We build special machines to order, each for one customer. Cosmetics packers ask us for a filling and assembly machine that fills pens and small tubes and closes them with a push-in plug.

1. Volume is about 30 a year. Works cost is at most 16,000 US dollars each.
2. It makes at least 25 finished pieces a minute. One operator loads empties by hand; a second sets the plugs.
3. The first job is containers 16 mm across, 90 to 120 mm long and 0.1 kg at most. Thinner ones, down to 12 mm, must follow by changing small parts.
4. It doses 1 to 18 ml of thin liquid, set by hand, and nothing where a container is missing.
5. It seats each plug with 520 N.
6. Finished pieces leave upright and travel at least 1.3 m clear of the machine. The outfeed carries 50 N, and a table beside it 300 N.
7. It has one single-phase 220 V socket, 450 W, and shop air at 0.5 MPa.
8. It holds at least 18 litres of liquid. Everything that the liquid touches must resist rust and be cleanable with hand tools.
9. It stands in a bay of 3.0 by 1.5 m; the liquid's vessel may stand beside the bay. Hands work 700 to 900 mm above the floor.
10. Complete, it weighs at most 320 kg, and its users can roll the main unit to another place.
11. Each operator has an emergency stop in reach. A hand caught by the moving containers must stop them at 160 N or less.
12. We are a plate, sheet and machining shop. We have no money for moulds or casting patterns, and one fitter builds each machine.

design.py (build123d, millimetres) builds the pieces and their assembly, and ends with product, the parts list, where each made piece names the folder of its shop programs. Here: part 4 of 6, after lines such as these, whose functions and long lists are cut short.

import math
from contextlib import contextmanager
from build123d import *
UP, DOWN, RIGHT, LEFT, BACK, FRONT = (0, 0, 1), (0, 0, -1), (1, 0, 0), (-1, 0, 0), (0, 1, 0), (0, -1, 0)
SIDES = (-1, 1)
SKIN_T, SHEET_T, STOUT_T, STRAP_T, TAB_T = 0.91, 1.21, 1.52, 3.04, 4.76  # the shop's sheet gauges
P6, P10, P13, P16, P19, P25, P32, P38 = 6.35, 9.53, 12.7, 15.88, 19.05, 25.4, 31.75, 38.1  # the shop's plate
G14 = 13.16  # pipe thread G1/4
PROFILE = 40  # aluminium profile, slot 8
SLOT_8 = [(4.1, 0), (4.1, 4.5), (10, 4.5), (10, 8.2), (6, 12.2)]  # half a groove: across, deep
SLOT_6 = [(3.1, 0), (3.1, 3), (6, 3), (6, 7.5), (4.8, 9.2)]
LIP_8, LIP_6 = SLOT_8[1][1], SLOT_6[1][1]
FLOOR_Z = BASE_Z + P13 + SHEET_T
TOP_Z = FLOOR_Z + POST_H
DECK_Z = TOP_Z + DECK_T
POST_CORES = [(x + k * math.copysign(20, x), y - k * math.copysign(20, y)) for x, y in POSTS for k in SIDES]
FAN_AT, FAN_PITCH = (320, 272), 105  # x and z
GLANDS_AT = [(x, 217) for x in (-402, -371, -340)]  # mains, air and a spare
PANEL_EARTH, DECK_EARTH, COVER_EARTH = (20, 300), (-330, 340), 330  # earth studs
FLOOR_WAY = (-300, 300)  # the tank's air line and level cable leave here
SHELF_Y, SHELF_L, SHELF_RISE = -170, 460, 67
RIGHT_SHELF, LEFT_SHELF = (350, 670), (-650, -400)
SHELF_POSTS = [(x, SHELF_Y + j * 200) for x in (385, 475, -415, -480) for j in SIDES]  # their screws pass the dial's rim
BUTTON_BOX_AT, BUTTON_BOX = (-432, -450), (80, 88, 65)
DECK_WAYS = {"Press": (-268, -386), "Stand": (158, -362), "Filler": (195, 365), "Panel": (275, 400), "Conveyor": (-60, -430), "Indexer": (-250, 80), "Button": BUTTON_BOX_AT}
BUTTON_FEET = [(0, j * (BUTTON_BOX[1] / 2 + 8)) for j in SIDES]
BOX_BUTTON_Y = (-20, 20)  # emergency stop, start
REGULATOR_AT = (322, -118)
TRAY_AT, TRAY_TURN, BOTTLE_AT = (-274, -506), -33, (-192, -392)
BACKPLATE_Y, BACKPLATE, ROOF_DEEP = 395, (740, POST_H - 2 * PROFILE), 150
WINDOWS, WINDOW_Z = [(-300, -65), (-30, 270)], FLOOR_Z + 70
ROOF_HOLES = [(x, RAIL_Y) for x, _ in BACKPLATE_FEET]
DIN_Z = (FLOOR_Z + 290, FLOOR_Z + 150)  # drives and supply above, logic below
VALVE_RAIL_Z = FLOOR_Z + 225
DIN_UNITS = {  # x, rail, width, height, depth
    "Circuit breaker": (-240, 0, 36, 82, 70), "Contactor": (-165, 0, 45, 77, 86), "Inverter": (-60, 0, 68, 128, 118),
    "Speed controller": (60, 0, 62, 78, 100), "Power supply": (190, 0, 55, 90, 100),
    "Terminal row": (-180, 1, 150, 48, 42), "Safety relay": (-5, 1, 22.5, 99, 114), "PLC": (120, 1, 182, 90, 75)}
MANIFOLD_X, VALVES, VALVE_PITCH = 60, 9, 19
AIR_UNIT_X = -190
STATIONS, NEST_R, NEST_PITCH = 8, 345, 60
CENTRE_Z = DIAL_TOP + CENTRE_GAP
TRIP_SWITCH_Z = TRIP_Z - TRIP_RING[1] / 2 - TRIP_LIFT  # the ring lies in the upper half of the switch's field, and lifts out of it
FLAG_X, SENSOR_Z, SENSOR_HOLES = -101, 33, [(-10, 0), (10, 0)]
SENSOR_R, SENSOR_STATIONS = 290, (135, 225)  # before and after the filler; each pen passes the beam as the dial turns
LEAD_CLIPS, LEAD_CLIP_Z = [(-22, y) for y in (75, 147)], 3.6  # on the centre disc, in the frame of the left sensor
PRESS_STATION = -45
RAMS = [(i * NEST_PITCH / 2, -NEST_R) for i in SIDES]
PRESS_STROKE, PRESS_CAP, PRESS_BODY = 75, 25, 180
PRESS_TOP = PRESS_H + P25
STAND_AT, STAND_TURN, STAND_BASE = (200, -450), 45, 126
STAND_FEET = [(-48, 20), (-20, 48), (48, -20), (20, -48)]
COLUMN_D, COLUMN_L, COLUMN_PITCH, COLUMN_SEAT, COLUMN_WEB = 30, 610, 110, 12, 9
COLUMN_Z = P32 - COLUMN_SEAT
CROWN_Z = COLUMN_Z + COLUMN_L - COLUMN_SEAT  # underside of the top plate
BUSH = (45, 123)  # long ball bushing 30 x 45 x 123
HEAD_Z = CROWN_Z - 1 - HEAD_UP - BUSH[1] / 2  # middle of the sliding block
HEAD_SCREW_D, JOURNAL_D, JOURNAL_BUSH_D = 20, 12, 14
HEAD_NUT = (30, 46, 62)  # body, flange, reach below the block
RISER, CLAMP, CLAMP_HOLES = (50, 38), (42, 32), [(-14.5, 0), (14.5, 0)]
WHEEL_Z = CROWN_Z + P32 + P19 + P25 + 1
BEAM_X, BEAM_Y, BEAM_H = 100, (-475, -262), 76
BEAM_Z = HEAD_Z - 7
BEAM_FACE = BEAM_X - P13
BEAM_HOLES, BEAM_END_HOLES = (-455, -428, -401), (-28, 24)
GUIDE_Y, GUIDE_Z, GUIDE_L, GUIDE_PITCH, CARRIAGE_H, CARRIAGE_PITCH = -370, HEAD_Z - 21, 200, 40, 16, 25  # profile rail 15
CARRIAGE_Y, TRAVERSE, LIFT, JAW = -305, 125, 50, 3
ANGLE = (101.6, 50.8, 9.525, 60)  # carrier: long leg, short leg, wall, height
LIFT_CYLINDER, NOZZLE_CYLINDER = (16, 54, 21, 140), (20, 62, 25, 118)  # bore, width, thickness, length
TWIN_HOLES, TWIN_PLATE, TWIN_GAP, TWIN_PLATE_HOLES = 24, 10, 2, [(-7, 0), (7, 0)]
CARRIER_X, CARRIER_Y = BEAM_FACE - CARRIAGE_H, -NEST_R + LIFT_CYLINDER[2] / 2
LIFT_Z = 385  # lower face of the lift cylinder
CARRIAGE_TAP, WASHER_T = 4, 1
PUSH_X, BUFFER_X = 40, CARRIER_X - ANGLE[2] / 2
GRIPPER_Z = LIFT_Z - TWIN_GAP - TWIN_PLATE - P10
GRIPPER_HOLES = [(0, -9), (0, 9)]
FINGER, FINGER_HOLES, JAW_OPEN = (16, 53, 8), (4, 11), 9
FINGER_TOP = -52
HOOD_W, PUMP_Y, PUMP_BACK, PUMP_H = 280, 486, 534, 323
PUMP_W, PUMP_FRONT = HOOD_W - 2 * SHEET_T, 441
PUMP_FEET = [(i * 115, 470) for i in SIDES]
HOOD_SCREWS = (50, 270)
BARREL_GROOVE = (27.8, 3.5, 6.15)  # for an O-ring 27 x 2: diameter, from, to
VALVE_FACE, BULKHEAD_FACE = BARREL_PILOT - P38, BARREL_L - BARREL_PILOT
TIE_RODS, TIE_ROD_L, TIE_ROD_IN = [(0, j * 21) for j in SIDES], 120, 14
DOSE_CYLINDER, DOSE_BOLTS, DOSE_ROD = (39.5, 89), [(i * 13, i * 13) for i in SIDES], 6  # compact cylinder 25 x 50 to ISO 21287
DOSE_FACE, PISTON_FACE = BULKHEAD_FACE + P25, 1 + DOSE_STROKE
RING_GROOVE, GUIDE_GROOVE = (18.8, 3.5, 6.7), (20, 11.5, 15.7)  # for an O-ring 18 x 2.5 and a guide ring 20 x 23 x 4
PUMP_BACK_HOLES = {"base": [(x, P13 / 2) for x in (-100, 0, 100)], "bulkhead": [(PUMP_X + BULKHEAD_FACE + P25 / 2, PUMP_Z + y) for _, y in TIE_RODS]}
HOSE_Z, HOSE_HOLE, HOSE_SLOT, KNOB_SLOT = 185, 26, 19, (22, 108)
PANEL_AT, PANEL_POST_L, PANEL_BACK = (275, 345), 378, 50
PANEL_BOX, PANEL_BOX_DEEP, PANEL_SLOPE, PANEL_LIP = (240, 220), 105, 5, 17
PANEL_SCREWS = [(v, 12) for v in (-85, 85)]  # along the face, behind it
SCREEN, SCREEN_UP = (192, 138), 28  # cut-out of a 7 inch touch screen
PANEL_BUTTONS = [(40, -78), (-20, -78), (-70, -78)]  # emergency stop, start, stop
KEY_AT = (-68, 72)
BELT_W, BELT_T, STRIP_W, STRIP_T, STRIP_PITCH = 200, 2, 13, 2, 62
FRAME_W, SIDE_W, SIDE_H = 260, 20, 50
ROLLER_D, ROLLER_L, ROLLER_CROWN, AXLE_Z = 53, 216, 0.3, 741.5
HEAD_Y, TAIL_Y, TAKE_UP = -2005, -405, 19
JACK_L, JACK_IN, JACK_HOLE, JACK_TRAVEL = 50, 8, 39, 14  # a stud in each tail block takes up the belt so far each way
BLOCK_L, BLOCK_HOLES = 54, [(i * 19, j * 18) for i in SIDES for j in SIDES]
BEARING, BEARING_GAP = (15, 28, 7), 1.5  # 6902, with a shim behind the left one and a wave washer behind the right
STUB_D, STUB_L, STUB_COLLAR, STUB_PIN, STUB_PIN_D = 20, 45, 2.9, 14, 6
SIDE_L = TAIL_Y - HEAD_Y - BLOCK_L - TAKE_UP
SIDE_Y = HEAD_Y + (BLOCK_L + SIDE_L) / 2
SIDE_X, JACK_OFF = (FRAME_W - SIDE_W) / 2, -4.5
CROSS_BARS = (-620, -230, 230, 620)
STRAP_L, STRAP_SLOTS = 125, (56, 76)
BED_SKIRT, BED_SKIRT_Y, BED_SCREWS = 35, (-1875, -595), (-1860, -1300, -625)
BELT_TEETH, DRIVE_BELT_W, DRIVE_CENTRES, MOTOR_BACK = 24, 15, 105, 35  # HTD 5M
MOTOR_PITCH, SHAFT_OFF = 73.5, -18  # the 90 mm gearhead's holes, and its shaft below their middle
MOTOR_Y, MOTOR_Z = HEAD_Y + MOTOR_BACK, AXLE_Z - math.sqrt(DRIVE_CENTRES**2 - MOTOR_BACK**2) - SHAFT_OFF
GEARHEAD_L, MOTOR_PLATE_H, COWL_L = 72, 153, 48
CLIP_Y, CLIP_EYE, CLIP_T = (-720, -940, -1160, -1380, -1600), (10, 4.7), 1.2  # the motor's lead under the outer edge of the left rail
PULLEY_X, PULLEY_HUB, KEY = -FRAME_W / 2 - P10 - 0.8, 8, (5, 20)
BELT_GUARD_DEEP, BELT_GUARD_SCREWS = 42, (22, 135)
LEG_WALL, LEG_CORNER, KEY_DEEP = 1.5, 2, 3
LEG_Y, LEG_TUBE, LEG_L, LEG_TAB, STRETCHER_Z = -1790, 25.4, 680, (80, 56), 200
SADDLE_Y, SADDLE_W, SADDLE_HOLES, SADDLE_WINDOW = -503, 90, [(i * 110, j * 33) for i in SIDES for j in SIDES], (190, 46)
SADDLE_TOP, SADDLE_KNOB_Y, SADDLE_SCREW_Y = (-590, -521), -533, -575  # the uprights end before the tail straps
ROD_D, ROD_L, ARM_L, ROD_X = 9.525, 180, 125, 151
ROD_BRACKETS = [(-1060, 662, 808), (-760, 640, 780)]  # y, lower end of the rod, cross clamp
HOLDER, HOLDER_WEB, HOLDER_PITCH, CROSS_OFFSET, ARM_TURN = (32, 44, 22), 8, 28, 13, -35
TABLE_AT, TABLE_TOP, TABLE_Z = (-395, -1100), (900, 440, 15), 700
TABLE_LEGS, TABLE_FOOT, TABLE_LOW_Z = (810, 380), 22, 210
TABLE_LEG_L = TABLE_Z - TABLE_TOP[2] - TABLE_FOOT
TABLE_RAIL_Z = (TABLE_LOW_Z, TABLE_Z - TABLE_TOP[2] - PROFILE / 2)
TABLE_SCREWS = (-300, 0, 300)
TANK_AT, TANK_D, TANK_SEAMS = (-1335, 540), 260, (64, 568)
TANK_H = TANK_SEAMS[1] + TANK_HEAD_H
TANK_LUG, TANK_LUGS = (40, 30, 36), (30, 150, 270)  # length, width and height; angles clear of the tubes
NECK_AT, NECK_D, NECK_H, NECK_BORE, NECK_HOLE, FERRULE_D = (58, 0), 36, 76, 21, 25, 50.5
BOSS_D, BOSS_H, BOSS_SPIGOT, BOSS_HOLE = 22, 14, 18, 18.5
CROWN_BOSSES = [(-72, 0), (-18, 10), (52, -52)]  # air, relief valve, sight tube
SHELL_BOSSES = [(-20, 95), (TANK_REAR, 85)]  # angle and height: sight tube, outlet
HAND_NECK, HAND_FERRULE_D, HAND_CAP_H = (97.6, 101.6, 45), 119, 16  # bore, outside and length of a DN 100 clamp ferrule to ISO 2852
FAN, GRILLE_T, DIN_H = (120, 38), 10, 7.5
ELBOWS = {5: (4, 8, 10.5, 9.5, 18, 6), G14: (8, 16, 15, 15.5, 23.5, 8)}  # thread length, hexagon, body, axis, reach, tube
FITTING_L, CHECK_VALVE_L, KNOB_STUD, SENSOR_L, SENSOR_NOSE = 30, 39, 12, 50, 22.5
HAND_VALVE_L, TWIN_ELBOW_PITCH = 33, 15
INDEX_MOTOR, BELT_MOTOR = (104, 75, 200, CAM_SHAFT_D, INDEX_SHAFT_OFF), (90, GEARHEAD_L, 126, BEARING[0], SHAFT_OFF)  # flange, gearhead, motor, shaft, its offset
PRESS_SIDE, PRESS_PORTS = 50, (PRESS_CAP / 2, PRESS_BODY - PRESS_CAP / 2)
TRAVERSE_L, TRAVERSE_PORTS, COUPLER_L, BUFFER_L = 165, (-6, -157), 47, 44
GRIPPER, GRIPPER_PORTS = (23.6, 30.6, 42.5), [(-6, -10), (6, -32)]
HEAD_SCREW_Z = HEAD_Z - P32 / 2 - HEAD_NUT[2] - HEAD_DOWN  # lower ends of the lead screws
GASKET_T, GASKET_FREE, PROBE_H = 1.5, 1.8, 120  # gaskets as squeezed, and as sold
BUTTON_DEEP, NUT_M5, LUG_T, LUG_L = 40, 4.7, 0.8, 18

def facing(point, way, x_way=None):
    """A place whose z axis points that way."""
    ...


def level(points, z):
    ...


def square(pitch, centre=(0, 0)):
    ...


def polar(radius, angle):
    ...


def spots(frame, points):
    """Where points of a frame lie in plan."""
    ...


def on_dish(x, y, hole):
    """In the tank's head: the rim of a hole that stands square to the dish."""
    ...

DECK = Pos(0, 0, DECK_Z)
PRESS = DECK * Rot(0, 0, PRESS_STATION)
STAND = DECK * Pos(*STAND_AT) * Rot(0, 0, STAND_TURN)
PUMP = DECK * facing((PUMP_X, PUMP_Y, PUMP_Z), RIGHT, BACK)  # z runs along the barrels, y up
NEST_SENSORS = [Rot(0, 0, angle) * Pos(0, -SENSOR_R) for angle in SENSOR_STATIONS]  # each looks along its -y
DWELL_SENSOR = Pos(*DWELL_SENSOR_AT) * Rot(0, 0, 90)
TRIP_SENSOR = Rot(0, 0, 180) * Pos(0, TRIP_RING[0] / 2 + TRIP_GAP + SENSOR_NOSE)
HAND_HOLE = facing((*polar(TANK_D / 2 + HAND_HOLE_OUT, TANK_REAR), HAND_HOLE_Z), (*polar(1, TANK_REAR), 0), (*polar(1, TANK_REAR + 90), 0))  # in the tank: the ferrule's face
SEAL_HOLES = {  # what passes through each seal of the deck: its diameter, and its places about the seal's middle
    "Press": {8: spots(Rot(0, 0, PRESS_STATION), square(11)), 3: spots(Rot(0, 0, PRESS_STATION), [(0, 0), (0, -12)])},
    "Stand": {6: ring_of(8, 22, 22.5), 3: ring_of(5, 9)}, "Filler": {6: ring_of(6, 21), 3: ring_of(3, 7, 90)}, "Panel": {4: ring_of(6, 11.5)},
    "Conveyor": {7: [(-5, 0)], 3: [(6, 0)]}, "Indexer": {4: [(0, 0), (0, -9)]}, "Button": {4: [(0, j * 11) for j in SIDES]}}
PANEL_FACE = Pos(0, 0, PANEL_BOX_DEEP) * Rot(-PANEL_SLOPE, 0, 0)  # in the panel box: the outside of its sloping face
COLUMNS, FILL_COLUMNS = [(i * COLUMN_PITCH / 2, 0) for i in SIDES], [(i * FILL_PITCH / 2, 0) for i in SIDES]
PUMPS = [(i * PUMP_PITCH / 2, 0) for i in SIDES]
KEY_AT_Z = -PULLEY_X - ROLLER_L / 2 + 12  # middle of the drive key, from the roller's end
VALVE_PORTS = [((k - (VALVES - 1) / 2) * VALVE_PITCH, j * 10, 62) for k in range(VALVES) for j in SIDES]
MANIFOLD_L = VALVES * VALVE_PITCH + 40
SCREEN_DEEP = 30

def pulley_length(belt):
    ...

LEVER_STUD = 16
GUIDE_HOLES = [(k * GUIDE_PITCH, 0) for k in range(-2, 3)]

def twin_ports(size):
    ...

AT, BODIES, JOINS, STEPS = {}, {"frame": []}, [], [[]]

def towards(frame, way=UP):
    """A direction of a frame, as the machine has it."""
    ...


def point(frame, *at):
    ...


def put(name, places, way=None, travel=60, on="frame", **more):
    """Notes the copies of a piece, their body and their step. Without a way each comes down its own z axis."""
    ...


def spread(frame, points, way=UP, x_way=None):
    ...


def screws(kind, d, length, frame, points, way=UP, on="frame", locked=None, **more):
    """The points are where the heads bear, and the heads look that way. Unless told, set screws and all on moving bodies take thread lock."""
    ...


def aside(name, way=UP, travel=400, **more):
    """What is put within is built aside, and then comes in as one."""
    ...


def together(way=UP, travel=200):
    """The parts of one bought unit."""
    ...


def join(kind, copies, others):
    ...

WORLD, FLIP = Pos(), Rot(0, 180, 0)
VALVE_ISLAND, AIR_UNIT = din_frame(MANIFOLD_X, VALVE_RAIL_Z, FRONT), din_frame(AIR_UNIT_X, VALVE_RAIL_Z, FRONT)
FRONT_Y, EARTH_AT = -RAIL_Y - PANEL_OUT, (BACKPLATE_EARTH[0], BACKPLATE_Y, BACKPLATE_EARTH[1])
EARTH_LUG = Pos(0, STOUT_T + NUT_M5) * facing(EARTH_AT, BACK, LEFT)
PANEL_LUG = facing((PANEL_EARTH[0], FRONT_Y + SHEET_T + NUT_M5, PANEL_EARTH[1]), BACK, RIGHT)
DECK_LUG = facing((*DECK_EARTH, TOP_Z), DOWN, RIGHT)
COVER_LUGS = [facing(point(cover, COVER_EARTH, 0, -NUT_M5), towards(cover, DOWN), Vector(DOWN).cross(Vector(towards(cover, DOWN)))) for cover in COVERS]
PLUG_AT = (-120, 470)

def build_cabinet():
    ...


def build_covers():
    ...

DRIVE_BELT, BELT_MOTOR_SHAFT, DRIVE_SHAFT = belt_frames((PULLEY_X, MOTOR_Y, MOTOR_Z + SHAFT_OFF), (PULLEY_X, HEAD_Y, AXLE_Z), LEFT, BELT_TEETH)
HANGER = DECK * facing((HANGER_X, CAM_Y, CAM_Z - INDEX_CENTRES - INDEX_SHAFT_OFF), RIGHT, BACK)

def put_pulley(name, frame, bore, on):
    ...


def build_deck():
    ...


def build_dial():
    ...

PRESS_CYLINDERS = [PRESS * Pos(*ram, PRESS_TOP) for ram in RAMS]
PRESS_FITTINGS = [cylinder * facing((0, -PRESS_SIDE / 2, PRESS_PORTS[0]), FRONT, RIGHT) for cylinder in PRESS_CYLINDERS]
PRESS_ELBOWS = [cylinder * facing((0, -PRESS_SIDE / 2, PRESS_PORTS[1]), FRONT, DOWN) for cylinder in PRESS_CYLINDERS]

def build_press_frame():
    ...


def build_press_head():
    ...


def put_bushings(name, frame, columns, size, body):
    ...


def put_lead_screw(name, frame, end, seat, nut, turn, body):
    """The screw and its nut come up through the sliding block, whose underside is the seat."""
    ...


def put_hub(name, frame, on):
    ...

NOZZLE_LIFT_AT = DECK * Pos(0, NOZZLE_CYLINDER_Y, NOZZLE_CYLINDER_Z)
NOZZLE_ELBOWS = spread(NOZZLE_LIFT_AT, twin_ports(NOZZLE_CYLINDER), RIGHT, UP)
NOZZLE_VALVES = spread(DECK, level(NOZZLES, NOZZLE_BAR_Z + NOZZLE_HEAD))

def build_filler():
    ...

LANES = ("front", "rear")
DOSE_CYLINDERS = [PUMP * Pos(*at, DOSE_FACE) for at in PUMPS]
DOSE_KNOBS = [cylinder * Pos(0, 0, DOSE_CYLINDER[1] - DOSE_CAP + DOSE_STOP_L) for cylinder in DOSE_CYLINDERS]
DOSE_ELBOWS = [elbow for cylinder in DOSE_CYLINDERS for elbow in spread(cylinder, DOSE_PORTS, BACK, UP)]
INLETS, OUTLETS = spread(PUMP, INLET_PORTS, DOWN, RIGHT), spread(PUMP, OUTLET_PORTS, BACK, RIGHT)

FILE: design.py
def build_pump_lane(lane, cylinder, knob):
    """The cylinder's screws are tightened last, with the piston in its barrel."""
    body, start = f"{lane} piston", cylinder * Pos(0, 0, -DOSE_FACE)
    with together(RIGHT, 60):
        put("Dosing cylinder", [cylinder])
        put("Dosing rod", [cylinder], on=body)
        put("Dose lock nut", [cylinder * Pos(0, 0, DOSE_CYLINDER[1])])
        put("Dose knob", [knob], on=f"{lane} dose knob")
    screws("Cap", 4, 100, cylinder, level(DOSE_BOLTS, DOSE_CYLINDER[1]))
    with aside(body, LEFT, 60):
        put("Piston", [start * Pos(0, 0, PISTON_FACE)], on=body)
        put("Guide ring", [start * Pos(0, 0, PISTON_FACE + sum(GUIDE_GROOVE[1:]) / 2 - 2)], LEFT, on=body)
        put("Piston ring", [start * Pos(0, 0, PISTON_FACE + sum(RING_GROOVE[1:]) / 2)], LEFT, on=body)
    with aside(f"{lane} barrel", LEFT, 60):
        put("Pump barrel", [start])
        put("Barrel ring", [start * Pos(0, 0, sum(BARREL_GROOVE[1:]) / 2)], LEFT)


def build_pump():
    """With the hood and two knurled nuts off, the valve block, the barrels and the pistons come out for cleaning."""
    rear = PUMP_BACK + P10
    put("Pump base", [DECK * Pos(0, PUMP_Y)])
    screws("Cap", 8, 25, DECK, level(PUMP_FEET, P13))
    with aside("pump"):
        put("Pump bulkhead", [PUMP * Pos(0, 0, BULKHEAD_FACE)])
        for lane in zip(LANES, DOSE_CYLINDERS, DOSE_KNOBS):
            build_pump_lane(*lane)
        put("Elbow M5", DOSE_ELBOWS)
        put("Tie rod", spread(PUMP, level(TIE_RODS, BULKHEAD_FACE + TIE_ROD_IN)), LEFT)
        with aside("valve block", LEFT, 60):
            put("Valve block", [PUMP])
            put("Inlet valve", INLETS)
            put("Outlet valve", OUTLETS)
        put("Knurled nut", spread(PUMP, level(TIE_RODS, VALVE_FACE), DOWN))
        put("Pump back", [DECK * facing((0, rear, 0), FRONT, RIGHT)], BACK)
        screws("Cap", 6, 20, DECK, [(x, rear, z) for x, z in PUMP_BACK_HOLES["bulkhead"]], BACK)
    screws("Cap", 6, 20, DECK, [(x, rear, z) for x, z in PUMP_BACK_HOLES["base"]], BACK)
    hood = put("Pump hood", [DECK * facing((0, PUMP_FRONT - SHEET_T, (PUMP_H + SHEET_T + 1) / 2), BACK, RIGHT)], UP, 400)
    for side in SIDES:
        screws("Button", 4, 10, DECK, [(side * HOOD_W / 2, PUMP_BACK + P10 / 2, z) for z in HOOD_SCREWS], (side, 0, 0))
    join("press", put("Hose grommet", spread(DECK, [(SHEET_T - HOOD_W / 2, PUMP_Y + x, HOSE_Z) for x, _ in PUMPS], LEFT)), hood)


def build_stand():
    with aside("stand"):
        put("Stand base", [DECK * Pos(*STAND_AT)])
        put("Stand column", spread(STAND, level(COLUMNS, COLUMN_Z)))
        screws("Cap", 10, 30, STAND, level(COLUMNS, COLUMN_Z - COLUMN_WEB), DOWN)
    screws("Cap", 8, 45, DECK * Pos(*STAND_AT), level(STAND_FEET, P32))


LIFT_AT = DECK * Pos(0, -NEST_R, LIFT_Z)
LIFT_ELBOWS = spread(LIFT_AT, twin_ports(LIFT_CYLINDER), RIGHT, UP)
TRAVERSE_AT = DECK * facing((PUSH_X, BEAM_Y[1] + P13, GUIDE_Z), FRONT, UP)
TRAVERSE_ELBOWS = spread(TRAVERSE_AT, [(10, 0, z) for z in TRAVERSE_PORTS], RIGHT, FRONT)
GRIPPERS = [DECK * Pos(*ram, GRIPPER_Z) for ram in RAMS]
GRIPPER_ELBOWS = [gripper * facing((-GRIPPER[0] / 2, y, z), LEFT, BACK) for gripper in GRIPPERS for y, z in GRIPPER_PORTS]
LEVER = STAND * facing((0, -JOURNAL_D / 2 - LEVER_STUD, CROWN_Z + P32 + P19 + 8), FRONT, (1, 0, -1))


def build_grippers():
    put("Gripper plate", [DECK * Pos(0, -NEST_R, GRIPPER_Z)], on="lift")
    for gripper, side in zip(GRIPPERS, ("left", "right")):
        jaws = {f"{side} rear jaw": gripper, f"{side} front jaw": gripper * Rot(0, 0, 180)}
        with aside(f"{side} gripper", DOWN, 60):
            with together():
                put("Gripper", [gripper], on="lift")
                put("Gripper pinion", [gripper], on=f"{side} pinion")
                for body, frame in jaws.items():
                    put("Gripper jaw", [frame], on=body)
            for body, frame in jaws.items():
                put("Finger", [frame * facing((0, JAW_OPEN, FINGER_TOP), FRONT, DOWN)], towards(frame, BACK), on=body)
                screws("Cap", 3, 12, frame, [(0, JAW_OPEN + FINGER[2], FINGER_TOP - x) for x in FINGER_HOLES], BACK, body)
        screws("Cap", 4, 12, gripper, level(GRIPPER_HOLES, P10 - 4.2), on="lift")


def build_take_off():
    guide, wall = DECK * facing((BEAM_FACE, GUIDE_Y, GUIDE_Z), LEFT, BACK), ANGLE[2]
    with aside("head", travel=400):
        put("Head block", [STAND * Pos(0, 0, HEAD_Z - P32 / 2)], on="head")
        put_bushings("Head bushing", STAND * Pos(0, 0, HEAD_Z), COLUMNS, BUSH, "head")
        put_lead_screw("Head", STAND, HEAD_SCREW_Z, HEAD_Z - P32 / 2, HEAD_NUT, 0, "head")
        put("Beam", [DECK * facing((BEAM_FACE, BEAM_Y[0], BEAM_Z), LEFT, BACK)], on="head")
        screws("Cap", 6, 20, DECK, [(BEAM_X - 6.2, y, HEAD_Z) for y in BEAM_HOLES], LEFT, "head")
        with together(LEFT, 60):
            put("Guide rail", [guide], on="head")
            put("Guide carriage", [guide * Pos(CARRIAGE_Y - GUIDE_Y, 0)], on="carriage")
        screws("Cap", 3, 12, guide, level(GUIDE_HOLES[:3], 5.5), on="head")
        screws("Cap", 3, 12, guide, level(GUIDE_HOLES[3:], 5.5), on="head", aside={"Guide carriage-1": [0, -TRAVERSE, 0]})
        put("Lift carrier", [DECK * Pos(CARRIER_X, CARRIER_Y, GUIDE_Z)], LEFT, on="carriage")
        seated = [(CARRIER_X - wall, y, z) for y, z in square(CARRIAGE_PITCH, (CARRIAGE_Y, GUIDE_Z))]
        put("Thick washer", spread(DECK, seated, LEFT), travel=10, on="carriage")
        screws("Cap", 3, 14, DECK * Pos(-WASHER_T, 0), seated, LEFT, "carriage")
        put("Rod coupler", [DECK * facing((PUSH_X, CARRIER_Y + wall, GUIDE_Z), BACK, UP)], on="carriage")
        for name, y, way, nose in (("Front stop plate", BEAM_Y[0], FRONT, CARRIER_Y - TRAVERSE), ("Cylinder plate", BEAM_Y[1] + P13, BACK, CARRIER_Y + ANGLE[1])):
            outer = y - P13 if way == FRONT else y
            put(name, [DECK * facing((BEAM_X - P13 / 2, y, BEAM_Z), FRONT, RIGHT)], way, on="head")
            screws("Cap", 5, 25, DECK, [(BEAM_X - P13 / 2, outer, BEAM_Z + z) for z in BEAM_END_HOLES], way, "head")
            put("Shock absorber", [DECK * facing((BUFFER_X, nose, GUIDE_Z), way, UP)], on="head")
            put("Thin nut M8", [DECK * facing((BUFFER_X, outer, GUIDE_Z), way, UP)], on="head")
        with aside("traverse cylinder", BACK, 80):
            with together():
                put("Traverse cylinder", [TRAVERSE_AT], on="head")
                put("Traverse rod", [TRAVERSE_AT], on="carriage")
            put("Thin nut M6", [DECK * facing((PUSH_X, CARRIER_Y + wall + COUPLER_L, GUIDE_Z), BACK, UP)], FRONT, 20, "carriage")
        put("Elbow M5", TRAVERSE_ELBOWS, on="head")
        with aside("lift", FRONT, 200):
            with together():
                put("Lift cylinder", [LIFT_AT], on="carriage")
                put("Lift rods", [LIFT_AT], on="lift")
            put("Elbow M5", LIFT_ELBOWS, on="carriage")
            with aside("grippers", DOWN, 60):
                build_grippers()
            screws("Cap", 4, 16, DECK * Pos(0, -NEST_R), level(TWIN_PLATE_HOLES, GRIPPER_Z), DOWN, "lift")
            put("Elbow M5", GRIPPER_ELBOWS, travel=10, on="lift")
        screws("Cap", 4, 30, DECK, [(0, -NEST_R - LIFT_CYLINDER[2] / 2, GUIDE_Z + j * TWIN_HOLES / 2) for j in SIDES], FRONT, "carriage")
    top = CROWN_Z + P32
    with aside("stand crown", travel=150):
        crown = put("Stand crown", [STAND * Pos(0, 0, CROWN_Z)])
        join("press", put("Flanged bush", [STAND * Pos(0, 0, CROWN_Z) * FLIP]), crown)
    screws("Cap", 10, 30, STAND, level(COLUMNS, CROWN_Z + COLUMN_SEAT + COLUMN_WEB))
    put("Adjuster riser", [STAND * Pos(0, 0, top)], travel=100)
    clamp = put("Clamp block", [STAND * Pos(0, 0, top + P19)])
    screws("Cap", 5, 50, STAND, level(CLAMP_HOLES, top + P19 + P25 - 5.5))
    join("press", put("Flanged bush", [STAND * Pos(0, 0, top + P19 + P25)]), clamp)
    put("Clamping lever", [LEVER], on="lever")
    put_hub("Handwheel", STAND * Pos(0, 0, WHEEL_Z), "head screw")


BELT_MOTOR_AT = facing((-FRAME_W / 2, MOTOR_Y, MOTOR_Z), LEFT, FRONT)
SKIRT_X, RAIL_UNDER = FRAME_W / 2 + SHEET_T, AXLE_Z - SIDE_H / 2
CLAMPS = [Pos(ROD_X, y, z) * Rot(0, 0, ARM_TURN) for y, _, z in ROD_BRACKETS]
COUNTER_AT = CLAMPS[1] * facing((-6, -CROSS_OFFSET, 0), RIGHT, UP)


def build_roller(name, frame, on):
    """About the roller's middle; z runs to the driven side."""
    drum = put(name, [frame], on=on)
    for side in SIDES:
        end, driven = frame * facing((0, 0, side * ROLLER_L / 2), (0, 0, side), RIGHT), name == "Drive roller" and side > 0
        journal = put("Drive journal" if driven else "Idle journal", [end], on=on)
        join("press", journal, drum)
        if driven:
            join("press", put("Spring pin 6x50", [end * facing((-25, 0, -STUB_PIN), RIGHT)], on=on), journal)
        seat = end * Pos(0, 0, STUB_COLLAR + 0.1)
        with together(towards(end), 80):
            inner = put("Bearing inner ring", [seat], on=on)
            outer = put("Bearing outer ring", [seat])
        join("press", inner, journal)
        x, y = math.copysign(FRAME_W / 2, end.position.X), end.position.Y
        with aside(f"bearing block {len(AT.get('Bearing block', [])) + 1}", towards(end), 80):
            housing = put("Bearing block", [facing((x, y, AXLE_Z), (-x, 0, 0), BACK if y > SIDE_Y else FRONT)])
            put("Wave washer" if x > 0 else "Bearing shim", [seat * Pos(0, 0, BEARING[2])], towards(end, DOWN), 20)
            if y > SIDE_Y:  # the stud is set with thread lock, and the belt's pull holds its nut on the rail's end
                jack = (math.copysign(SIDE_X + JACK_OFF, x), TAIL_Y - BLOCK_L / 2, AXLE_Z)
                put("Take-up stud", [facing(jack, BACK, UP) * Pos(0, 0, JACK_IN)], FRONT)
                put("Nut M5", [facing(jack, BACK, UP) * Pos(0, 0, -TAKE_UP)], FRONT)
        if x < 0:  # retaining compound fixes the left bearing, and the right one floats
            join("glue", outer, housing)


def build_conveyor_frame():
    for side in SIDES:
        way = (side, 0, 0)
        along = [*BED_SCREWS, SADDLE_KNOB_Y, SADDLE_SCREW_Y, *[HEAD_Y + at for at in STRAP_SLOTS], *[TAIL_Y - at for at in STRAP_SLOTS]]
        along += [y + j * HOLDER_PITCH / 2 for y, _, _ in ROD_BRACKETS for j in SIDES if side > 0]
        under = [LEG_Y + j * LEG_TAB[1] / 2 for j in SIDES] + [y for y in CLIP_Y if side < 0]
        with aside(f"conveyor rail {side}", way, 60):
            put("Conveyor rail", [facing((side * SIDE_X, SIDE_Y + side * SIDE_L / 2, AXLE_Z), (0, -side, 0), way)], UP)
            put("Slot nut M5", spread(WORLD, [(side * (FRAME_W / 2 - LIP_6), y, AXLE_Z) for y in along], way, BACK), BACK, SIDE_L)
            put("Slot nut M5", spread(WORLD, [(side * SIDE_X, y, RAIL_UNDER + LIP_6) for y in under], DOWN, BACK), FRONT, SIDE_L)
            if side < 0:
                put("Cable clip", spread(WORLD, [(-SIDE_X, y, RAIL_UNDER) for y in CLIP_Y], DOWN, FRONT), travel=15)
                screws("Button", 5, 8, WORLD, [(-SIDE_X, y, RAIL_UNDER - CLIP_T) for y in CLIP_Y], DOWN)
        if side < 0:
            put("Cross bar", [facing((SIDE_W - FRAME_W / 2, SIDE_Y + at, AXLE_Z), RIGHT, BACK) for at in CROSS_BARS])
        screws("Cap", 5, 25, WORLD, [(side * (FRAME_W / 2 - SLOT_6[-1][1]), SIDE_Y + at, AXLE_Z) for at in CROSS_BARS], way)


def build_conveyor_stand():
    top = RAIL_UNDER - TAB_T
    stretcher = put("Leg stretcher", [facing((LEG_TUBE / 2 - SIDE_X, LEG_Y, STRETCHER_Z), RIGHT, BACK)])
    for side in SIDES:
        at = Pos(side * SIDE_X, LEG_Y)
        leg = put("Conveyor leg", [at * Pos(0, 0, top - LEG_L)], (side, 0, 0))
        join("weld", stretcher + put("Leg tab", [at * Pos(0, 0, top)]) + put("Leg sole", [at * Pos(0, 0, top - LEG_L - P10)], DOWN), leg)
        put("Small foot", [at], DOWN)

def build_conveyor():
    build_conveyor_frame()
    with aside("head roller", FRONT, 80):
        build_roller("Drive roller", DRIVE_SHAFT * Pos(0, 0, PULLEY_X), "drive roller")
    with aside("tail roller", BACK, 80):
        build_roller("Tail roller", facing((0, TAIL_Y, AXLE_Z), LEFT, BACK), "tail roller")
    for side, y, along in ((1, HEAD_Y, BACK), (1, TAIL_Y, FRONT), (-1, TAIL_Y, FRONT)):
        strap = facing((side * FRAME_W / 2, y, AXLE_Z), (side, 0, 0), along)
        put("Block strap", [strap])
        screws("Cap", 5, 20, strap, level(BLOCK_HOLES, STRAP_T), locked=True)
        screws("Hexagon" if y == TAIL_Y else "Button", 5, 10, strap, [(x, 0, STRAP_T) for x in STRAP_SLOTS])  # at the tail only a spanner gets in
    carrier = facing((-FRAME_W / 2 - P10, HEAD_Y, AXLE_Z), RIGHT, BACK)
    put("Motor plate", [carrier], LEFT)
    screws("Cap", 5, 20, carrier, level(BLOCK_HOLES, 0), DOWN, locked=True)
    screws("Button", 5, 16, carrier, [(x, 0, 0) for x in STRAP_SLOTS], DOWN)
    put("Slider bed", [Pos(0, SIDE_Y, AXLE_Z + SIDE_H / 2)])
    for side in SIDES:
        screws("Button", 5, 8, WORLD, [(side * SKIRT_X, y, AXLE_Z) for y in BED_SCREWS], (side, 0, 0))
    loop = facing((0, (HEAD_Y + TAIL_Y) / 2, AXLE_Z), RIGHT, BACK)
    # The belt is endless, comes with its ribs bonded on, and slips over the frame from the right with the tail roller let in
    belt = put("Conveyor belt", [loop], in_place="wound")
    join("glue", put("Lane rib", [loop * Pos(0, 0, k * STRIP_PITCH) for k in (-1, 0, 1)], in_place="wound"), belt)
    with together(RIGHT, 300):
        put("Belt motor", [BELT_MOTOR_AT])
        put("Rating plate", [BELT_MOTOR_AT])
        put("Belt motor shaft", [BELT_MOTOR_SHAFT], on="belt motor shaft")
    screws("Cap", 6, 80, BELT_MOTOR_AT, level(square(MOTOR_PITCH), -GEARHEAD_L), DOWN)
    put("Drive key", [DRIVE_SHAFT * facing((BEARING[0] / 2 - KEY_DEEP, 0, KEY_AT_Z + PULLEY_X + ROLLER_L / 2), RIGHT, UP)], on="drive roller")
    put_pulley("Belt pulley", BELT_MOTOR_SHAFT, BEARING[0], "belt motor shaft")
    put_pulley("Belt pulley", DRIVE_SHAFT, BEARING[0], "drive roller")
    # The belt is endless, and goes on together with its two pulleys
    put("Drive belt", [DRIVE_BELT * Pos(0, 0, (pulley_length(DRIVE_BELT_W) + PULLEY_HUB) / 2)], in_place="wound")
    guard = carrier * Pos((STRAP_L - BLOCK_L) / 2, (SIDE_H - MOTOR_PLATE_H) / 2, P10 - 0.3 - BELT_GUARD_DEEP)
    put("Belt guard", [guard], LEFT)
    for side in SIDES:
        screws("Button", 4, 10, guard, [(side * (STRAP_L / 2 + SHEET_T), MOTOR_PLATE_H / 2 - z, BELT_GUARD_DEEP - P10 / 2 + 0.3) for z in BELT_GUARD_SCREWS], (side, 0, 0))
    with aside("conveyor stand", DOWN, 60):
        build_conveyor_stand()
    screws("Cap", 5, 12, WORLD, [(i * SIDE_X, LEG_Y + j * LEG_TAB[1] / 2, RAIL_UNDER - TAB_T) for i in SIDES for j in SIDES], DOWN)


def build_brackets():
    reach = ROD_D / 2 + KNOB_STUD
    for (y, foot, _), clamp in zip(ROD_BRACKETS, CLAMPS):
        put("Rod holder", [Pos(SKIRT_X, y, AXLE_Z)], RIGHT)
        screws("Cap", 5, 16, WORLD, [(SKIRT_X + HOLDER_WEB, y + j * HOLDER_PITCH / 2, AXLE_Z) for j in SIDES], RIGHT)
        put("Bracket rod", [Pos(ROD_X, y, foot)], travel=150)
        put("Star knob", [facing((ROD_X + reach, y, AXLE_Z), RIGHT)])
        put("Cross clamp", [clamp])
        put("Star knob", [clamp * facing((0, reach, 0), BACK)])
        if clamp is CLAMPS[0]:
            put("Guide arm", [clamp * facing((-70, -CROSS_OFFSET, 0), RIGHT)], travel=100)
        else:
            put("Pen counter", [COUNTER_AT], towards(clamp, LEFT))
        screws("Set", 5, 6, clamp, [(0, -CROSS_OFFSET - ROD_D / 2 - 6, 0)], FRONT, locked=False)


PANEL = DECK * facing((PANEL_AT[0] - PANEL_BACK, PANEL_AT[1], PANEL_POST_L + PANEL_BOX[1] / 2), RIGHT, BACK)
BUTTONS = DECK * Pos(*BUTTON_BOX_AT, BUTTON_BOX[2])
TOWER_AT = PANEL * facing((0, PANEL_BOX[1] / 2, PANEL_BACK), BACK)
KEY_SWITCH_AT = PANEL * facing((-PANEL_BOX[0] / 2, *KEY_AT), LEFT, UP)
FACE_BUTTONS = spread(PANEL * PANEL_FACE, [(-x, y, 0) for x, y in PANEL_BUTTONS])
BOX_BUTTONS = spread(BUTTONS, [(0, y, 0) for y in BOX_BUTTON_Y])


def put_button(name, frame):
    put(name, [frame])
    put("Button nut", [frame * Pos(0, 0, -SHEET_T) * FLIP], travel=42)


def build_panels():
    with aside("panel box"):
        box = put("Panel box", [PANEL])
        join("weld", put("Panel floor", [DECK * Pos(*PANEL_AT, PANEL_POST_L + SHEET_T) * Rot(0, 0, 90)], RIGHT, 110), box)  # TIG, along both side walls
        put_button("Key switch", KEY_SWITCH_AT)
        join("press", put("Grommet", [DECK * Pos(*DECK_WAYS["Panel"], PANEL_POST_L)], DOWN), box)
    screws("Cap", 8, 20, DECK, [(*PANEL_AT, PANEL_POST_L + SHEET_T + STRAP_T)])
    put_button("Signal tower", TOWER_AT)
    face = PANEL * PANEL_FACE
    with aside("panel face", towards(face), 80):
        sheet = put("Panel face", [face * FLIP])
        join("snap", put("Touch screen", [face * Pos(0, SCREEN_UP)]), sheet)
        for name, frame in zip(("Emergency stop", "Start button", "Stop button"), FACE_BUTTONS):
            put_button(name, frame)
    for side in SIDES:
        screws("Tapping", 4.2, 9.5, face, [(side * (PANEL_BOX[0] / 2 + SHEET_T), v, -deep) for v, deep in PANEL_SCREWS], (side, 0, 0))
    with aside("button box", travel=100):
        box = put("Button box", [BUTTONS * FLIP])
        for name, frame in zip(("Emergency stop", "Start button"), BOX_BUTTONS):
            put_button(name, frame)
        join("snap", put("Black plug", [BUTTONS * facing((0, -BUTTON_BOX[1] / 2, -BUTTON_BOX[2] / 2), FRONT)]), box)
    screws("Button", 4, 12, DECK * Pos(*BUTTON_BOX_AT), level(BUTTON_FEET, SHEET_T))


def build_shelves():
    put("Shelf spacer", spread(DECK, level(SHELF_POSTS, 0)))
    for name, span in (("Right shelf", RIGHT_SHELF), ("Left shelf", LEFT_SHELF)):
        put(name, [DECK * Pos(sum(span) / 2, SHELF_Y, SHELF_RISE)])
    screws("Cap", 6, 80, DECK, level(SHELF_POSTS, SHELF_RISE + STRAP_T))
    join("rests", put("Parts tray", [DECK * Pos(*TRAY_AT) * Rot(0, 0, TRAY_TURN)]) + put("Bottle", [DECK * Pos(*BOTTLE_AT)]), ["Deck skin-1"])
    join("press", put("Bottle cap", [DECK * Pos(*BOTTLE_AT)]), ["Bottle-1"])


TABLE = Pos(*TABLE_AT) * Rot(0, 0, 90)  # lengthwise beside the conveyor


def put_table_rail(name, start, way, length, come):
    """Its two screws slide along the grooves of the legs."""
    rail = TABLE * facing(start, way, Vector(UP).cross(Vector(way)))
    with aside(f"{name} {len(AT.get(name, [])) + 1}", come, TABLE_LEG_L):
        put(name, [rail])
        screws("Button", 8, 20, rail, [(0, 0, -LIP_8)], DOWN)
        screws("Button", 8, 20, rail, [(0, 0, length + LIP_8)])


def build_table():
    (x, y), (low, high) = [span / 2 for span in TABLE_LEGS], TABLE_RAIL_Z
    long, short = [span - PROFILE for span in TABLE_LEGS]
    for side in SIDES:
        with aside(f"table end {side}", DOWN, TABLE_LEG_L):
            put("Table leg", [TABLE * Pos(side * x, -y, TABLE_FOOT)])
            for z in TABLE_RAIL_Z:
                put_table_rail("Table end rail", (side * x, -short / 2, z), BACK, short, UP)
            put("Table leg", [TABLE * Pos(side * x, y, TABLE_FOOT)], DOWN, TABLE_LEG_L)
        if side < 0:
            for j in SIDES:
                put_table_rail("Table stretcher", (-long / 2, j * y, low), RIGHT, long, UP)
                put_table_rail("Table bearer", (-long / 2, j * y, high), RIGHT, long, UP)
    put("Small foot", spread(TABLE, [(i * x, j * y, 0) for i in SIDES for j in SIDES]), DOWN)
    put("Table top", [TABLE * Pos(0, 0, TABLE_Z - TABLE_TOP[2])])
    screws("Tapping", 4.2, 38, TABLE, [(at, j * y, high - PROFILE / 2 + SLOT_8[-1][1]) for at in TABLE_SCREWS for j in SIDES], DOWN)


TANK = Pos(*TANK_AT)
TANK_HEAD = TANK * Pos(0, 0, TANK_SEAMS[1])
NECK, TOP_BOSSES = TANK_HEAD * on_dish(*NECK_AT, NECK_HOLE), [TANK_HEAD * on_dish(*at, BOSS_HOLE) for at in CROWN_BOSSES]
SIDE_BOSSES = [TANK * facing((*polar(TANK_D / 2, angle), z), (*polar(1, angle), 0), UP) for angle, z in SHELL_BOSSES]
VENT_VALVE, SIGHT_TOP = [TOP_BOSSES[k] * Pos(0, 0, BOSS_H) * Rot(0, 0, turn) for k, turn in ((0, -60), (2, -1.6))]
SIGHT_FOOT, OUTLET_COCK = [boss * Pos(0, 0, BOSS_H) * Rot(0, 0, turn) for boss, turn in zip(SIDE_BOSSES, (0, 180))]
AIR_ELBOW, FEED_ELBOW = [valve * Pos(0, 0, HAND_VALVE_L) * Rot(0, 0, turn) for valve, turn in ((VENT_VALVE, 180), (OUTLET_COCK, -90))]
FERRULE = NECK * Pos(0, 0, NECK_H)


def put_ferrule_clamp(name, face, held):
    for piece, way in ((f"{name} jaw", BACK), (name, FRONT)):
        join("clamp", held, put(piece, [face * Pos(0, 0, GASKET_T / 2)], towards(face, way), 90))


def build_tank():
    """All seams are TIG welded; the hand hole lets them be purged, pickled and looked at from inside."""
    shell, hand_hole, squeezed = put("Tank shell", [TANK]), TANK * HAND_HOLE, Pos(0, 0, (GASKET_T - GASKET_FREE) / 2)
    bosses, ferrule = put("Tank boss", SIDE_BOSSES), put("Hand hole ferrule", [hand_hole])
    join("weld", put("Dip tube", [SIDE_BOSSES[1] * Pos(0, 0, -3)], DOWN, 100), bosses[1:])
    bottom = put("Tank bottom", [TANK * Pos(0, 0, TANK_SEAMS[0]) * FLIP], DOWN, 80)
    join("weld", put("Tank skirt", [TANK], DOWN), bottom)
    for angle in TANK_LUGS:
        lug = TANK * Rot(0, 0, angle) * Pos((TANK_D + TANK_LUG[0]) / 2, 0)
        join("weld", put("Tank lug", [lug], towards(lug, RIGHT)), ["Tank skirt-1"])
    head = put("Tank head", [TANK_HEAD])
    join("weld", bottom + bosses + ferrule + head, shell)
    neck = put("Tank neck", [NECK])
    join("weld", neck + put("Tank boss", TOP_BOSSES), head)
    put("Vent valve", [VENT_VALVE])
    put("Outlet cock", [OUTLET_COCK])
    put("Elbow G1/4", [AIR_ELBOW, SIGHT_TOP, SIGHT_FOOT])
    put("Twin elbow", [FEED_ELBOW])
    put("Relief valve", [TOP_BOSSES[1] * Pos(0, 0, BOSS_H)])
    put("Hand hole gasket", [hand_hole * squeezed])
    put_ferrule_clamp("Hand hole clamp", hand_hole, ferrule + put("Hand hole cap", [hand_hole * Pos(0, 0, GASKET_T)]))
    put("Tank gauge", [hand_hole * Pos(0, 0, GASKET_T + HAND_CAP_H)])
    put("Ferrule gasket", [FERRULE * squeezed])
    with together(towards(FERRULE), TANK_H + 20):
        probe = put("Level probe", [FERRULE * Pos(0, 0, GASKET_T)])
        for name in ("Level head", "Level cap"):
            put(name, [FERRULE * Pos(0, 0, GASKET_T + PROBE_H)])
    put_ferrule_clamp("Ferrule clamp", FERRULE, neck + probe)


def build():
    build_cabinet()
    with aside("deck", travel=300):
        build_deck()
    screws("Button", 8, 30, DECK, level(POST_CORES, 0))
    screws("Button", 8, 12, WORLD, level(ROOF_HOLES, FLOOR_Z + BACKPLATE[1] - STOUT_T), DOWN)
    build_covers()
    build_press_frame()
    build_dial()
    build_press_head()
    build_pump()
    build_filler()
    build_stand()
    put("Conveyor saddle", [DECK * Pos(0, SADDLE_Y)])
    screws("Cap", 6, 16, DECK * Pos(0, SADDLE_Y), level(SADDLE_HOLES, TAB_T))
    with aside("table", FRONT, 200):
        build_table()
    with aside("conveyor", path=[[0, -5, 0], [0, 0, 800]]):
        build_conveyor()
    for side in SIDES:
        put("Star knob", [facing((side * (FRAME_W / 2 + TAB_T), SADDLE_KNOB_Y, AXLE_Z), (side, 0, 0))])
        screws("Cap", 5, 12, WORLD, [(side * (FRAME_W / 2 + TAB_T), SADDLE_SCREW_Y, AXLE_Z)], (side, 0, 0))
    build_brackets()
    build_take_off()
    build_panels()
    build_shelves()
    with aside("tank", LEFT, 200):
        build_tank()
    put("Mains plug", [Pos(*PLUG_AT)], BACK, 200)


def placed(name, piece):
    return [at * piece for at in AT[name]]


# ================================================================ Cables, tubes and hoses
PALE_TUBE, BLUE_HOSE, GREY_LEAD, BLACK_LEAD = "#b4cdea plastic", "#22386b rubber", "dark grey plastic", "black rubber"
EARTH_LEAD = "#9fc131 plastic"
LOW_RUN, HIGH_RUN, FLOOR_RUN_Y = WINDOW_Z, FLOOR_Z + 450, 730  # lanes in the cabinet and behind it


def rounded(corners, radius):
    """Points and directions along straight runs, whose corners are as round as the runs allow."""
    points = [Vector(corner) for corner in corners]
    runs = [end - start for start, end in zip(points, points[1:])]
    halves = [0, *[math.tan(math.radians(before.get_angle(after)) / 2) for before, after in zip(runs, runs[1:])], 0]
    room = [0.98 * run.length / (first + second + 1e-9) for run, first, second in zip(runs, halves, halves[1:])]
    marks = [(points[0], runs[0])]
    for k, corner in enumerate(points[1:-1]):
        r, half, before, after = min(radius, *room[k:k + 2]), halves[k + 1], runs[k].normalized(), runs[k + 1].normalized()
        middle = [(corner + (after - before).normalized() * r * (math.hypot(1, half) - 1), before + after)] if half > 0.4 else []
        marks += [(corner - before * r * half, before), *middle, (corner + after * r * half, after)]
    return [*marks, (points[-1], runs[-1])]


def cable(d, finish, corners, *moving, bend=5):
    """Runs on the frame along its corners; then it hangs free to each further (body, corners)."""
    legs = [("frame", corners), *moving]
    return {"d": d, "finish": finish, "through": [[body, list(at), list(way.normalized())] for body, leg in legs for at, way in rounded(leg, bend * d)]}


def mouth(elbow, d, out=0):
    axis, reach = ELBOWS[d][3:5]
    return point(elbow, reach + out, 0, axis)


def terminal(name, along, side, y=430):
    """On the upper (1) or lower (-1) face of a unit of the backplate."""
    x, row, _, height, _ = DIN_UNITS[name]
    return x + along, y, DIN_Z[row] + side * height / 2


def jumper(start, end, z):
    return [start, (*start[:2], z), (*end[:2], z), end]


def from_below(name, along, way, y=430):
    """From a unit's lower terminals through the backplate's window to a place under the deck."""
    x, y, z = terminal(name, along, -1, y)
    return [(x, y, z), (x, y, LOW_RUN), (x, 260, LOW_RUN), (*way, LOW_RUN)]


def round_front(name, along, way, y=430):
    """Likewise to a place over the backplate: it rises in front of the drip roof."""
    x, y, z = terminal(name, along, -1, y)
    lane = way[1] - 90
    return [(x, y, z), (x, y, LOW_RUN), (x, lane, LOW_RUN), (way[0], lane, LOW_RUN), (way[0], lane, HIGH_RUN), (*way, HIGH_RUN)]


def from_valve(port, way):
    x, y, z = point(VALVE_ISLAND, *VALVE_PORTS[port])
    if way[1] < 0:
        return [(x, y, z), (x, 240, z), (*way, z)]
    return [(x, y, z), (x, 270, z), (x, 270, HIGH_RUN), (*way, HIGH_RUN)]


def through(way, d):
    """Where the tubes or leads of that diameter pass a seal of the deck."""
    return spots(Pos(*DECK_WAYS[way]), SEAL_HOLES[way][d])


def over(way, z):
    return *way, DECK_Z + z


def cabinet_wiring():
    (mains_x, gland_z), (air_x, _), _, (plug_x, plug_y) = *GLANDS_AT, PLUG_AT
    row_end, logic_z, air_y = DIN_UNITS["Terminal row"][0] - DIN_UNITS["Terminal row"][2] / 2, DIN_Z[1], BACKPLATE_Y - 22
    regulator, fan = over(REGULATOR_AT, -30), (FAN_AT[0] + 55, FRONT_Y + SHEET_T + FAN[1], FAN_AT[1] - 32)
    links = [(4, [terminal("Terminal row", -60, 1), terminal("Circuit breaker", 0, -1)]),
             (5, jumper(terminal("Circuit breaker", 8, 1, 450), terminal("Contactor", 0, 1, 450), DIN_Z[0] + 70)),
             (4, jumper(terminal("Circuit breaker", -8, 1), terminal("Power supply", 0, 1), DIN_Z[0] + 85)),
             (5, jumper(terminal("Contactor", 12, -1, 450), terminal("Inverter", 0, -1, 450), DIN_Z[0] - 88)),
             (4, jumper(terminal("Contactor", 0, -1, 470), terminal("Speed controller", -10, -1, 470), DIN_Z[0] - 78)),
             (4, [terminal("Power supply", 0, -1), terminal("PLC", 70, 1)]), (3, [terminal("PLC", -40, 1), terminal("Speed controller", 20, -1)]),
             (3, jumper(terminal("Safety relay", 0, 1), terminal("Contactor", -12, -1), DIN_Z[0] - 80)),
             (3, jumper(terminal("PLC", -85, 1, 455), terminal("Safety relay", 0, 1, 455), logic_z + 66)),
             (3, jumper(terminal("PLC", -70, 1, 415), terminal("Inverter", 20, -1, 415), DIN_Z[0] - 84))]
    covers = []
    for lug, along, feed in zip(COVER_LUGS, (-70, -55, -40), (2, 3, 3)):  # each with a loop, so that its cover can be stood aside
        loop = [point(lug, 0, down, inward) for down, inward in ((235, 120), (235, 55), (160, 55), (110, 2.5), (LUG_L, 2.5))]
        covers.append(cable(3, EARTH_LEAD, from_below("Terminal row", along, (0, 0))[:feed] + loop))
    return [*[cable(d, GREY_LEAD, corners) for d, corners in links],
            cable(8, BLACK_LEAD, [(plug_x, plug_y - 22, 11), (plug_x, plug_y - 120, 11), (plug_x, plug_y - 220, 4), (plug_x, -600, 4), (plug_x, -600, gland_z), (mains_x, -600, gland_z),
                                  (mains_x, 300, gland_z), (mains_x, 430, logic_z), (row_end, 430, logic_z)]),
            cable(3, EARTH_LEAD, [(row_end, 412, logic_z), (EARTH_AT[0], 412, logic_z), *[point(EARTH_LUG, 0, LUG_L + run, 2.5) for run in (20, 0)]]),
            cable(3, EARTH_LEAD, [*from_below("Terminal row", -20, (PANEL_EARTH[0], -470)), *[point(PANEL_LUG, 0, LUG_L + run, 2.5) for run in (30, 0)]]),
            cable(3, EARTH_LEAD, [*from_below("Terminal row", -5, (DECK_EARTH[0], 220)), (DECK_EARTH[0], 220, TOP_Z - 2.5), point(DECK_LUG, 0, LUG_L, 2.5)]),
            *covers, cable(4, BLACK_LEAD, [*from_below("Circuit breaker", 12, (fan[0], 100), 462), (fan[0], -440, fan[2]), fan]),
            cable(6, GREY_LEAD, [*from_below("PLC", 85, (0, 0))[:2], (205, 365, LOW_RUN), (205, 365, VALVE_RAIL_Z), (MANIFOLD_X + MANIFOLD_L / 2, 365, VALVE_RAIL_Z)]),
            cable(3, GREY_LEAD, [*from_below("Safety relay", 5, (0, 0))[:2], (0, 355, LOW_RUN), (-100, 355, LOW_RUN), (-100, 355, VALVE_RAIL_Z + 40), (AIR_UNIT_X + 36, 355, VALVE_RAIL_Z + 40)]),
            cable(8, PALE_TUBE, [(air_x, FRONT_Y + 18, gland_z), (air_x, air_y, gland_z), (air_x, air_y, VALVE_RAIL_Z), (AIR_UNIT_X - 45, air_y, VALVE_RAIL_Z)]),
            cable(8, PALE_TUBE, [(AIR_UNIT_X + 45, air_y, VALVE_RAIL_Z), (MANIFOLD_X - MANIFOLD_L / 2, air_y, VALVE_RAIL_Z)]),
            cable(8, PALE_TUBE, [point(AIR_UNIT, 25, 0, 50), point(AIR_UNIT, 25, 0, 180), (*REGULATOR_AT, VALVE_RAIL_Z - 50), regulator])]


def dial_wiring():
    gland, tail = point(HANGER, 0, -3 - INDEX_MOTOR[0] / 2, -INDEX_MOTOR[1] - 25), SENSOR_L - SENSOR_NOSE
    brake, (dwell, trip) = point(HANGER, 0, -1 - INDEX_MOTOR[0] / 2, COWL_L / 2 - sum(INDEX_MOTOR[1:3])), through("Indexer", 4)
    runs = [cable(8, BLACK_LEAD, [*from_below("Inverter", -22, gland[:2], 490), gland]),
            cable(5, BLACK_LEAD, [*from_below("Contactor", -6, brake[:2], 456), brake]),
            cable(4, GREY_LEAD, [*from_below("PLC", -85, dwell), over(dwell, SENSOR_Z), point(DECK * DWELL_SENSOR, 0, tail, SENSOR_Z)]),
            cable(4, GREY_LEAD, [*from_below("PLC", -81, trip, 440), over(trip, 30), over((trip[0], -40), 30),
                                 *[point(DECK * TRIP_SENSOR, 0, tail + run, z) for run, z in ((50, 30), (50, TRIP_SWITCH_Z), (0, TRIP_SWITCH_Z))]])]
    lane = LEAD_CLIPS[0][0]
    coil = [(lane, 190, LEAD_CLIP_Z), (lane, 0, LEAD_CLIP_Z), (lane + 10, 10, 180), (0, 130, 180), (0, 130, SENSOR_Z)]  # the spare length of the left sensor's lead
    for k, (frame, corners) in enumerate(zip(NEST_SENSORS, ([(0, 202, 2), (0, 120, 2), (0, 70, SENSOR_Z)], coil))):
        frame, hole = DECK * Pos(0, 0, CENTRE_Z + P6) * frame, SENSOR_R - 8
        corners = [(0, hole, 22), (0, hole - 40, 22), *corners, (0, tail, SENSOR_Z)]
        runs.append(cable(4, GREY_LEAD, [*from_below("PLC", -77 + 8 * k, point(frame, 0, hole, 0)[:2]), *[point(frame, *corner) for corner in corners]], bend=14))
    return runs


def press_tubes():
    (_, y), = spots(Rot(0, 0, -PRESS_STATION), [DECK_WAYS["Press"]])
    runs, port_z, tubes = [], PRESS_TOP + PRESS_PORTS[0], through("Press", 8)
    for k, (lower, upper, lead) in enumerate(zip(tubes[:2], tubes[2:], through("Press", 3))):
        runs += [cable(8, PALE_TUBE, [*from_valve(2 * k, lower), over(lower, port_z), point(PRESS, RAMS[k][0], y - 5 + 26 * k, port_z), point(PRESS_FITTINGS[k], 0, 0, FITTING_L)]),
                 cable(8, PALE_TUBE, [*from_valve(2 * k + 1, upper), over(upper, PRESS_TOP + 25), mouth(PRESS_ELBOWS[k], G14, 60), mouth(PRESS_ELBOWS[k], G14)]),
                 cable(3, GREY_LEAD, [*from_below("PLC", -60 + 6 * k, lead), over(lead, PRESS_TOP + 55), *[point(PRESS_CYLINDERS[k], 19, -19, z) for z in (70, PRESS_CAP)]])]
    return runs


def rising(corners, z):
    """The end of a lead on a moving body: down from that height above the deck to its corners."""
    return [over(corners[0][:2], z), *corners]


def take_off_tubes():
    """Up behind the stand, and over in one free arc that gives the slack for all three slides."""
    tubes = [("head", rising([mouth(elbow, 5, 24), mouth(elbow, 5)], 490)) for elbow in TRAVERSE_ELBOWS]
    tubes += [("carriage", rising([mouth(elbow, 5)], 530)) for elbow in LIFT_ELBOWS]
    tubes += [("lift", rising([mouth(elbow, 5, 24), mouth(elbow, 5)], 525)) for elbow in GRIPPER_ELBOWS]
    leads = [("head", rising([point(TRAVERSE_AT, 8.65, 0, z)], 490)) for z in (-55, -110)] + [("carriage", rising([point(LIFT_AT, -20, 0, LIFT_CYLINDER[3])], 535))]
    leads += [("lift", rising([point(gripper, -4, 35, -20), point(gripper, -4, GRIPPER[1] / 2, -20)], 525)) for gripper in GRIPPERS]
    runs = []
    for k, (end, way) in enumerate(zip(tubes + leads, through("Stand", 6) + through("Stand", 3))):
        riser = (way[0] + 68, way[1] + 18)
        corners = [over(way, 215), over(riser, 280), over(riser, 510)]
        runs.append(cable(6, PALE_TUBE, from_valve(4 + k, way) + corners, end) if end in tubes else cable(3, GREY_LEAD, from_below("PLC", 5 * k - 88, way) + corners, end))
    return runs


def filler_tubes():
    runs, tubes, leads = [], through("Filler", 6), through("Filler", 3)
    for k, (elbow, way) in enumerate(zip(NOZZLE_ELBOWS, tubes[4:])):
        riser = (way[0] - 38, way[1] + 50)
        runs.append(cable(6, PALE_TUBE, [*from_valve(12 + k, way), over(way, 300), over(riser, 400), over(riser, 480)], ("filler", rising([mouth(elbow, 5)], 480))))
    riser = (leads[2][0] - 70, leads[2][1] + 40)
    runs.append(cable(3, GREY_LEAD, [*round_front("PLC", -16, leads[2]), over(leads[2], 300), over(riser, 420), over(riser, 505)],
                      ("filler", rising([point(NOZZLE_LIFT_AT, 20, 0, NOZZLE_CYLINDER[3])], 470))))
    for k, (elbow, way) in enumerate(zip(DOSE_ELBOWS, tubes[3::-1])):
        end = mouth(elbow, 5)
        runs.append(cable(6, PALE_TUBE, [*from_valve(14 + k, way), (*way, end[2]), (180 + 9 * k, *end[1:]), end]))
    for k, (cylinder, way) in enumerate(zip(DOSE_CYLINDERS, leads[1::-1])):
        end, z = point(cylinder, 5, DOSE_CYLINDER[0] / 2, DOSE_CYLINDER[1] / 2), DECK_Z + KNOB_SLOT[1] - 8
        runs.append(cable(3, GREY_LEAD, [*round_front("PLC", 6 * k - 10, way), (*way, z), (way[0], end[1], z), (*end[:2], z), end]))
    for k, (outlet, valve) in enumerate(zip(OUTLETS, NOZZLE_VALVES)):
        start, x, rise = point(outlet, 0, 0, CHECK_VALVE_L), -275 - 30 * k, 115 + 40 * k
        runs.append(cable(18, BLUE_HOSE, [start, over(start[:2], HOSE_Z), over((x, start[1]), HOSE_Z), over((x - 3, start[1] - 10), HOSE_Z + 80)],
                          ("nozzles", [point(valve, -85 - 40 * k, 0, rise - 12), point(valve, 0, 0, rise), point(valve, 0, 0, CHECK_VALVE_L)]), bend=3.7))
    return runs

def tank_tubes():
    (x, y), runs = TANK_AT, []
    for k, inlet in enumerate(INLETS):
        elbow, end = FEED_ELBOW * Pos(0, 0, k * TWIN_ELBOW_PITCH), point(inlet, 0, 0, CHECK_VALVE_L)
        lane, riser = FLOOR_RUN_Y + 20 + 12 * k, 18 * k - 193
        runs.append(cable(8, PALE_TUBE, [mouth(elbow, G14), mouth(elbow, G14, 70), (x + 300, lane, 4), (riser, lane, 4), (riser, 600, 200), (riser, 600, end[2]), (riser, *end[1:]), end], bend=3.5))
    top, foot = mouth(SIGHT_TOP, G14), mouth(SIGHT_FOOT, G14)
    runs.append(cable(8, "clear", [foot, (*foot[:2], top[2] - 9), top]))
    air = [point(DECK, REGULATOR_AT[0] - 6.5, REGULATOR_AT[1], -24), over((250, REGULATOR_AT[1]), -24), (250, REGULATOR_AT[1], LOW_RUN - 20)]
    coil = [(x + dx, y + dy, TANK_H + dz) for dx, dy, dz in ((50, 150, 120), (210, 110, 115), (210, -110, 110), (-110, -130, 90), (-110, 0, 160))]
    coil.append(point(FERRULE, -37, 0, PROBE_H + 40))
    for d, offset, start, end in ((8, -3, air, [(x - 140, y + 150, TANK_H + 55), mouth(AIR_ELBOW, G14, 50), mouth(AIR_ELBOW, G14)]), (5, 4.5, from_below("PLC", 76, (0, 0))[:3], coil)):
        hole, lane = (FLOOR_WAY[0] + offset, FLOOR_WAY[1]), FLOOR_RUN_Y + 2 * offset
        corners = [*start, (*hole, start[-1][2]), (*hole, d / 2), (-200, 420 + 3 * offset, d / 2), (-200, lane, d / 2), (end[0][0], lane, d / 2)]
        runs.append(cable(d, BLUE_HOSE, corners + end, bend=4 if d > 5 else 11))
    return runs


def panel_wiring():
    screen = PANEL * PANEL_FACE * Pos(20, SCREEN_UP, BUTTON_DEEP - SCREEN_DEEP)
    runs = []
    for k, (frame, way) in enumerate(zip((screen, *FACE_BUTTONS, KEY_SWITCH_AT, TOWER_AT), through("Panel", 4))):
        start = round_front("Safety relay", 0, way, 480) if k == 1 else round_front("PLC", 5 * k + 10, way, 450)
        across = [(PANEL_AT[0] - 35, frame.position.Y + (25 if k == 3 else 0), DECK_Z + PANEL_POST_L + 100)] if frame in FACE_BUTTONS else []
        runs.append(cable(4, GREY_LEAD, [*start, over(way, PANEL_POST_L + 95), *across, *[point(frame, 0, 0, -BUTTON_DEEP - run) for run in (40, 0)]]))
    for (unit, along), way in zip((("Safety relay", -5), ("PLC", 68)), through("Button", 4)):
        runs.append(cable(4, GREY_LEAD, [*from_below(unit, along, (way[0] + 40, way[1] + 40)), (*way, LOW_RUN + 100), over(way, BUTTON_BOX[2] - BUTTON_DEEP)]))
    return runs
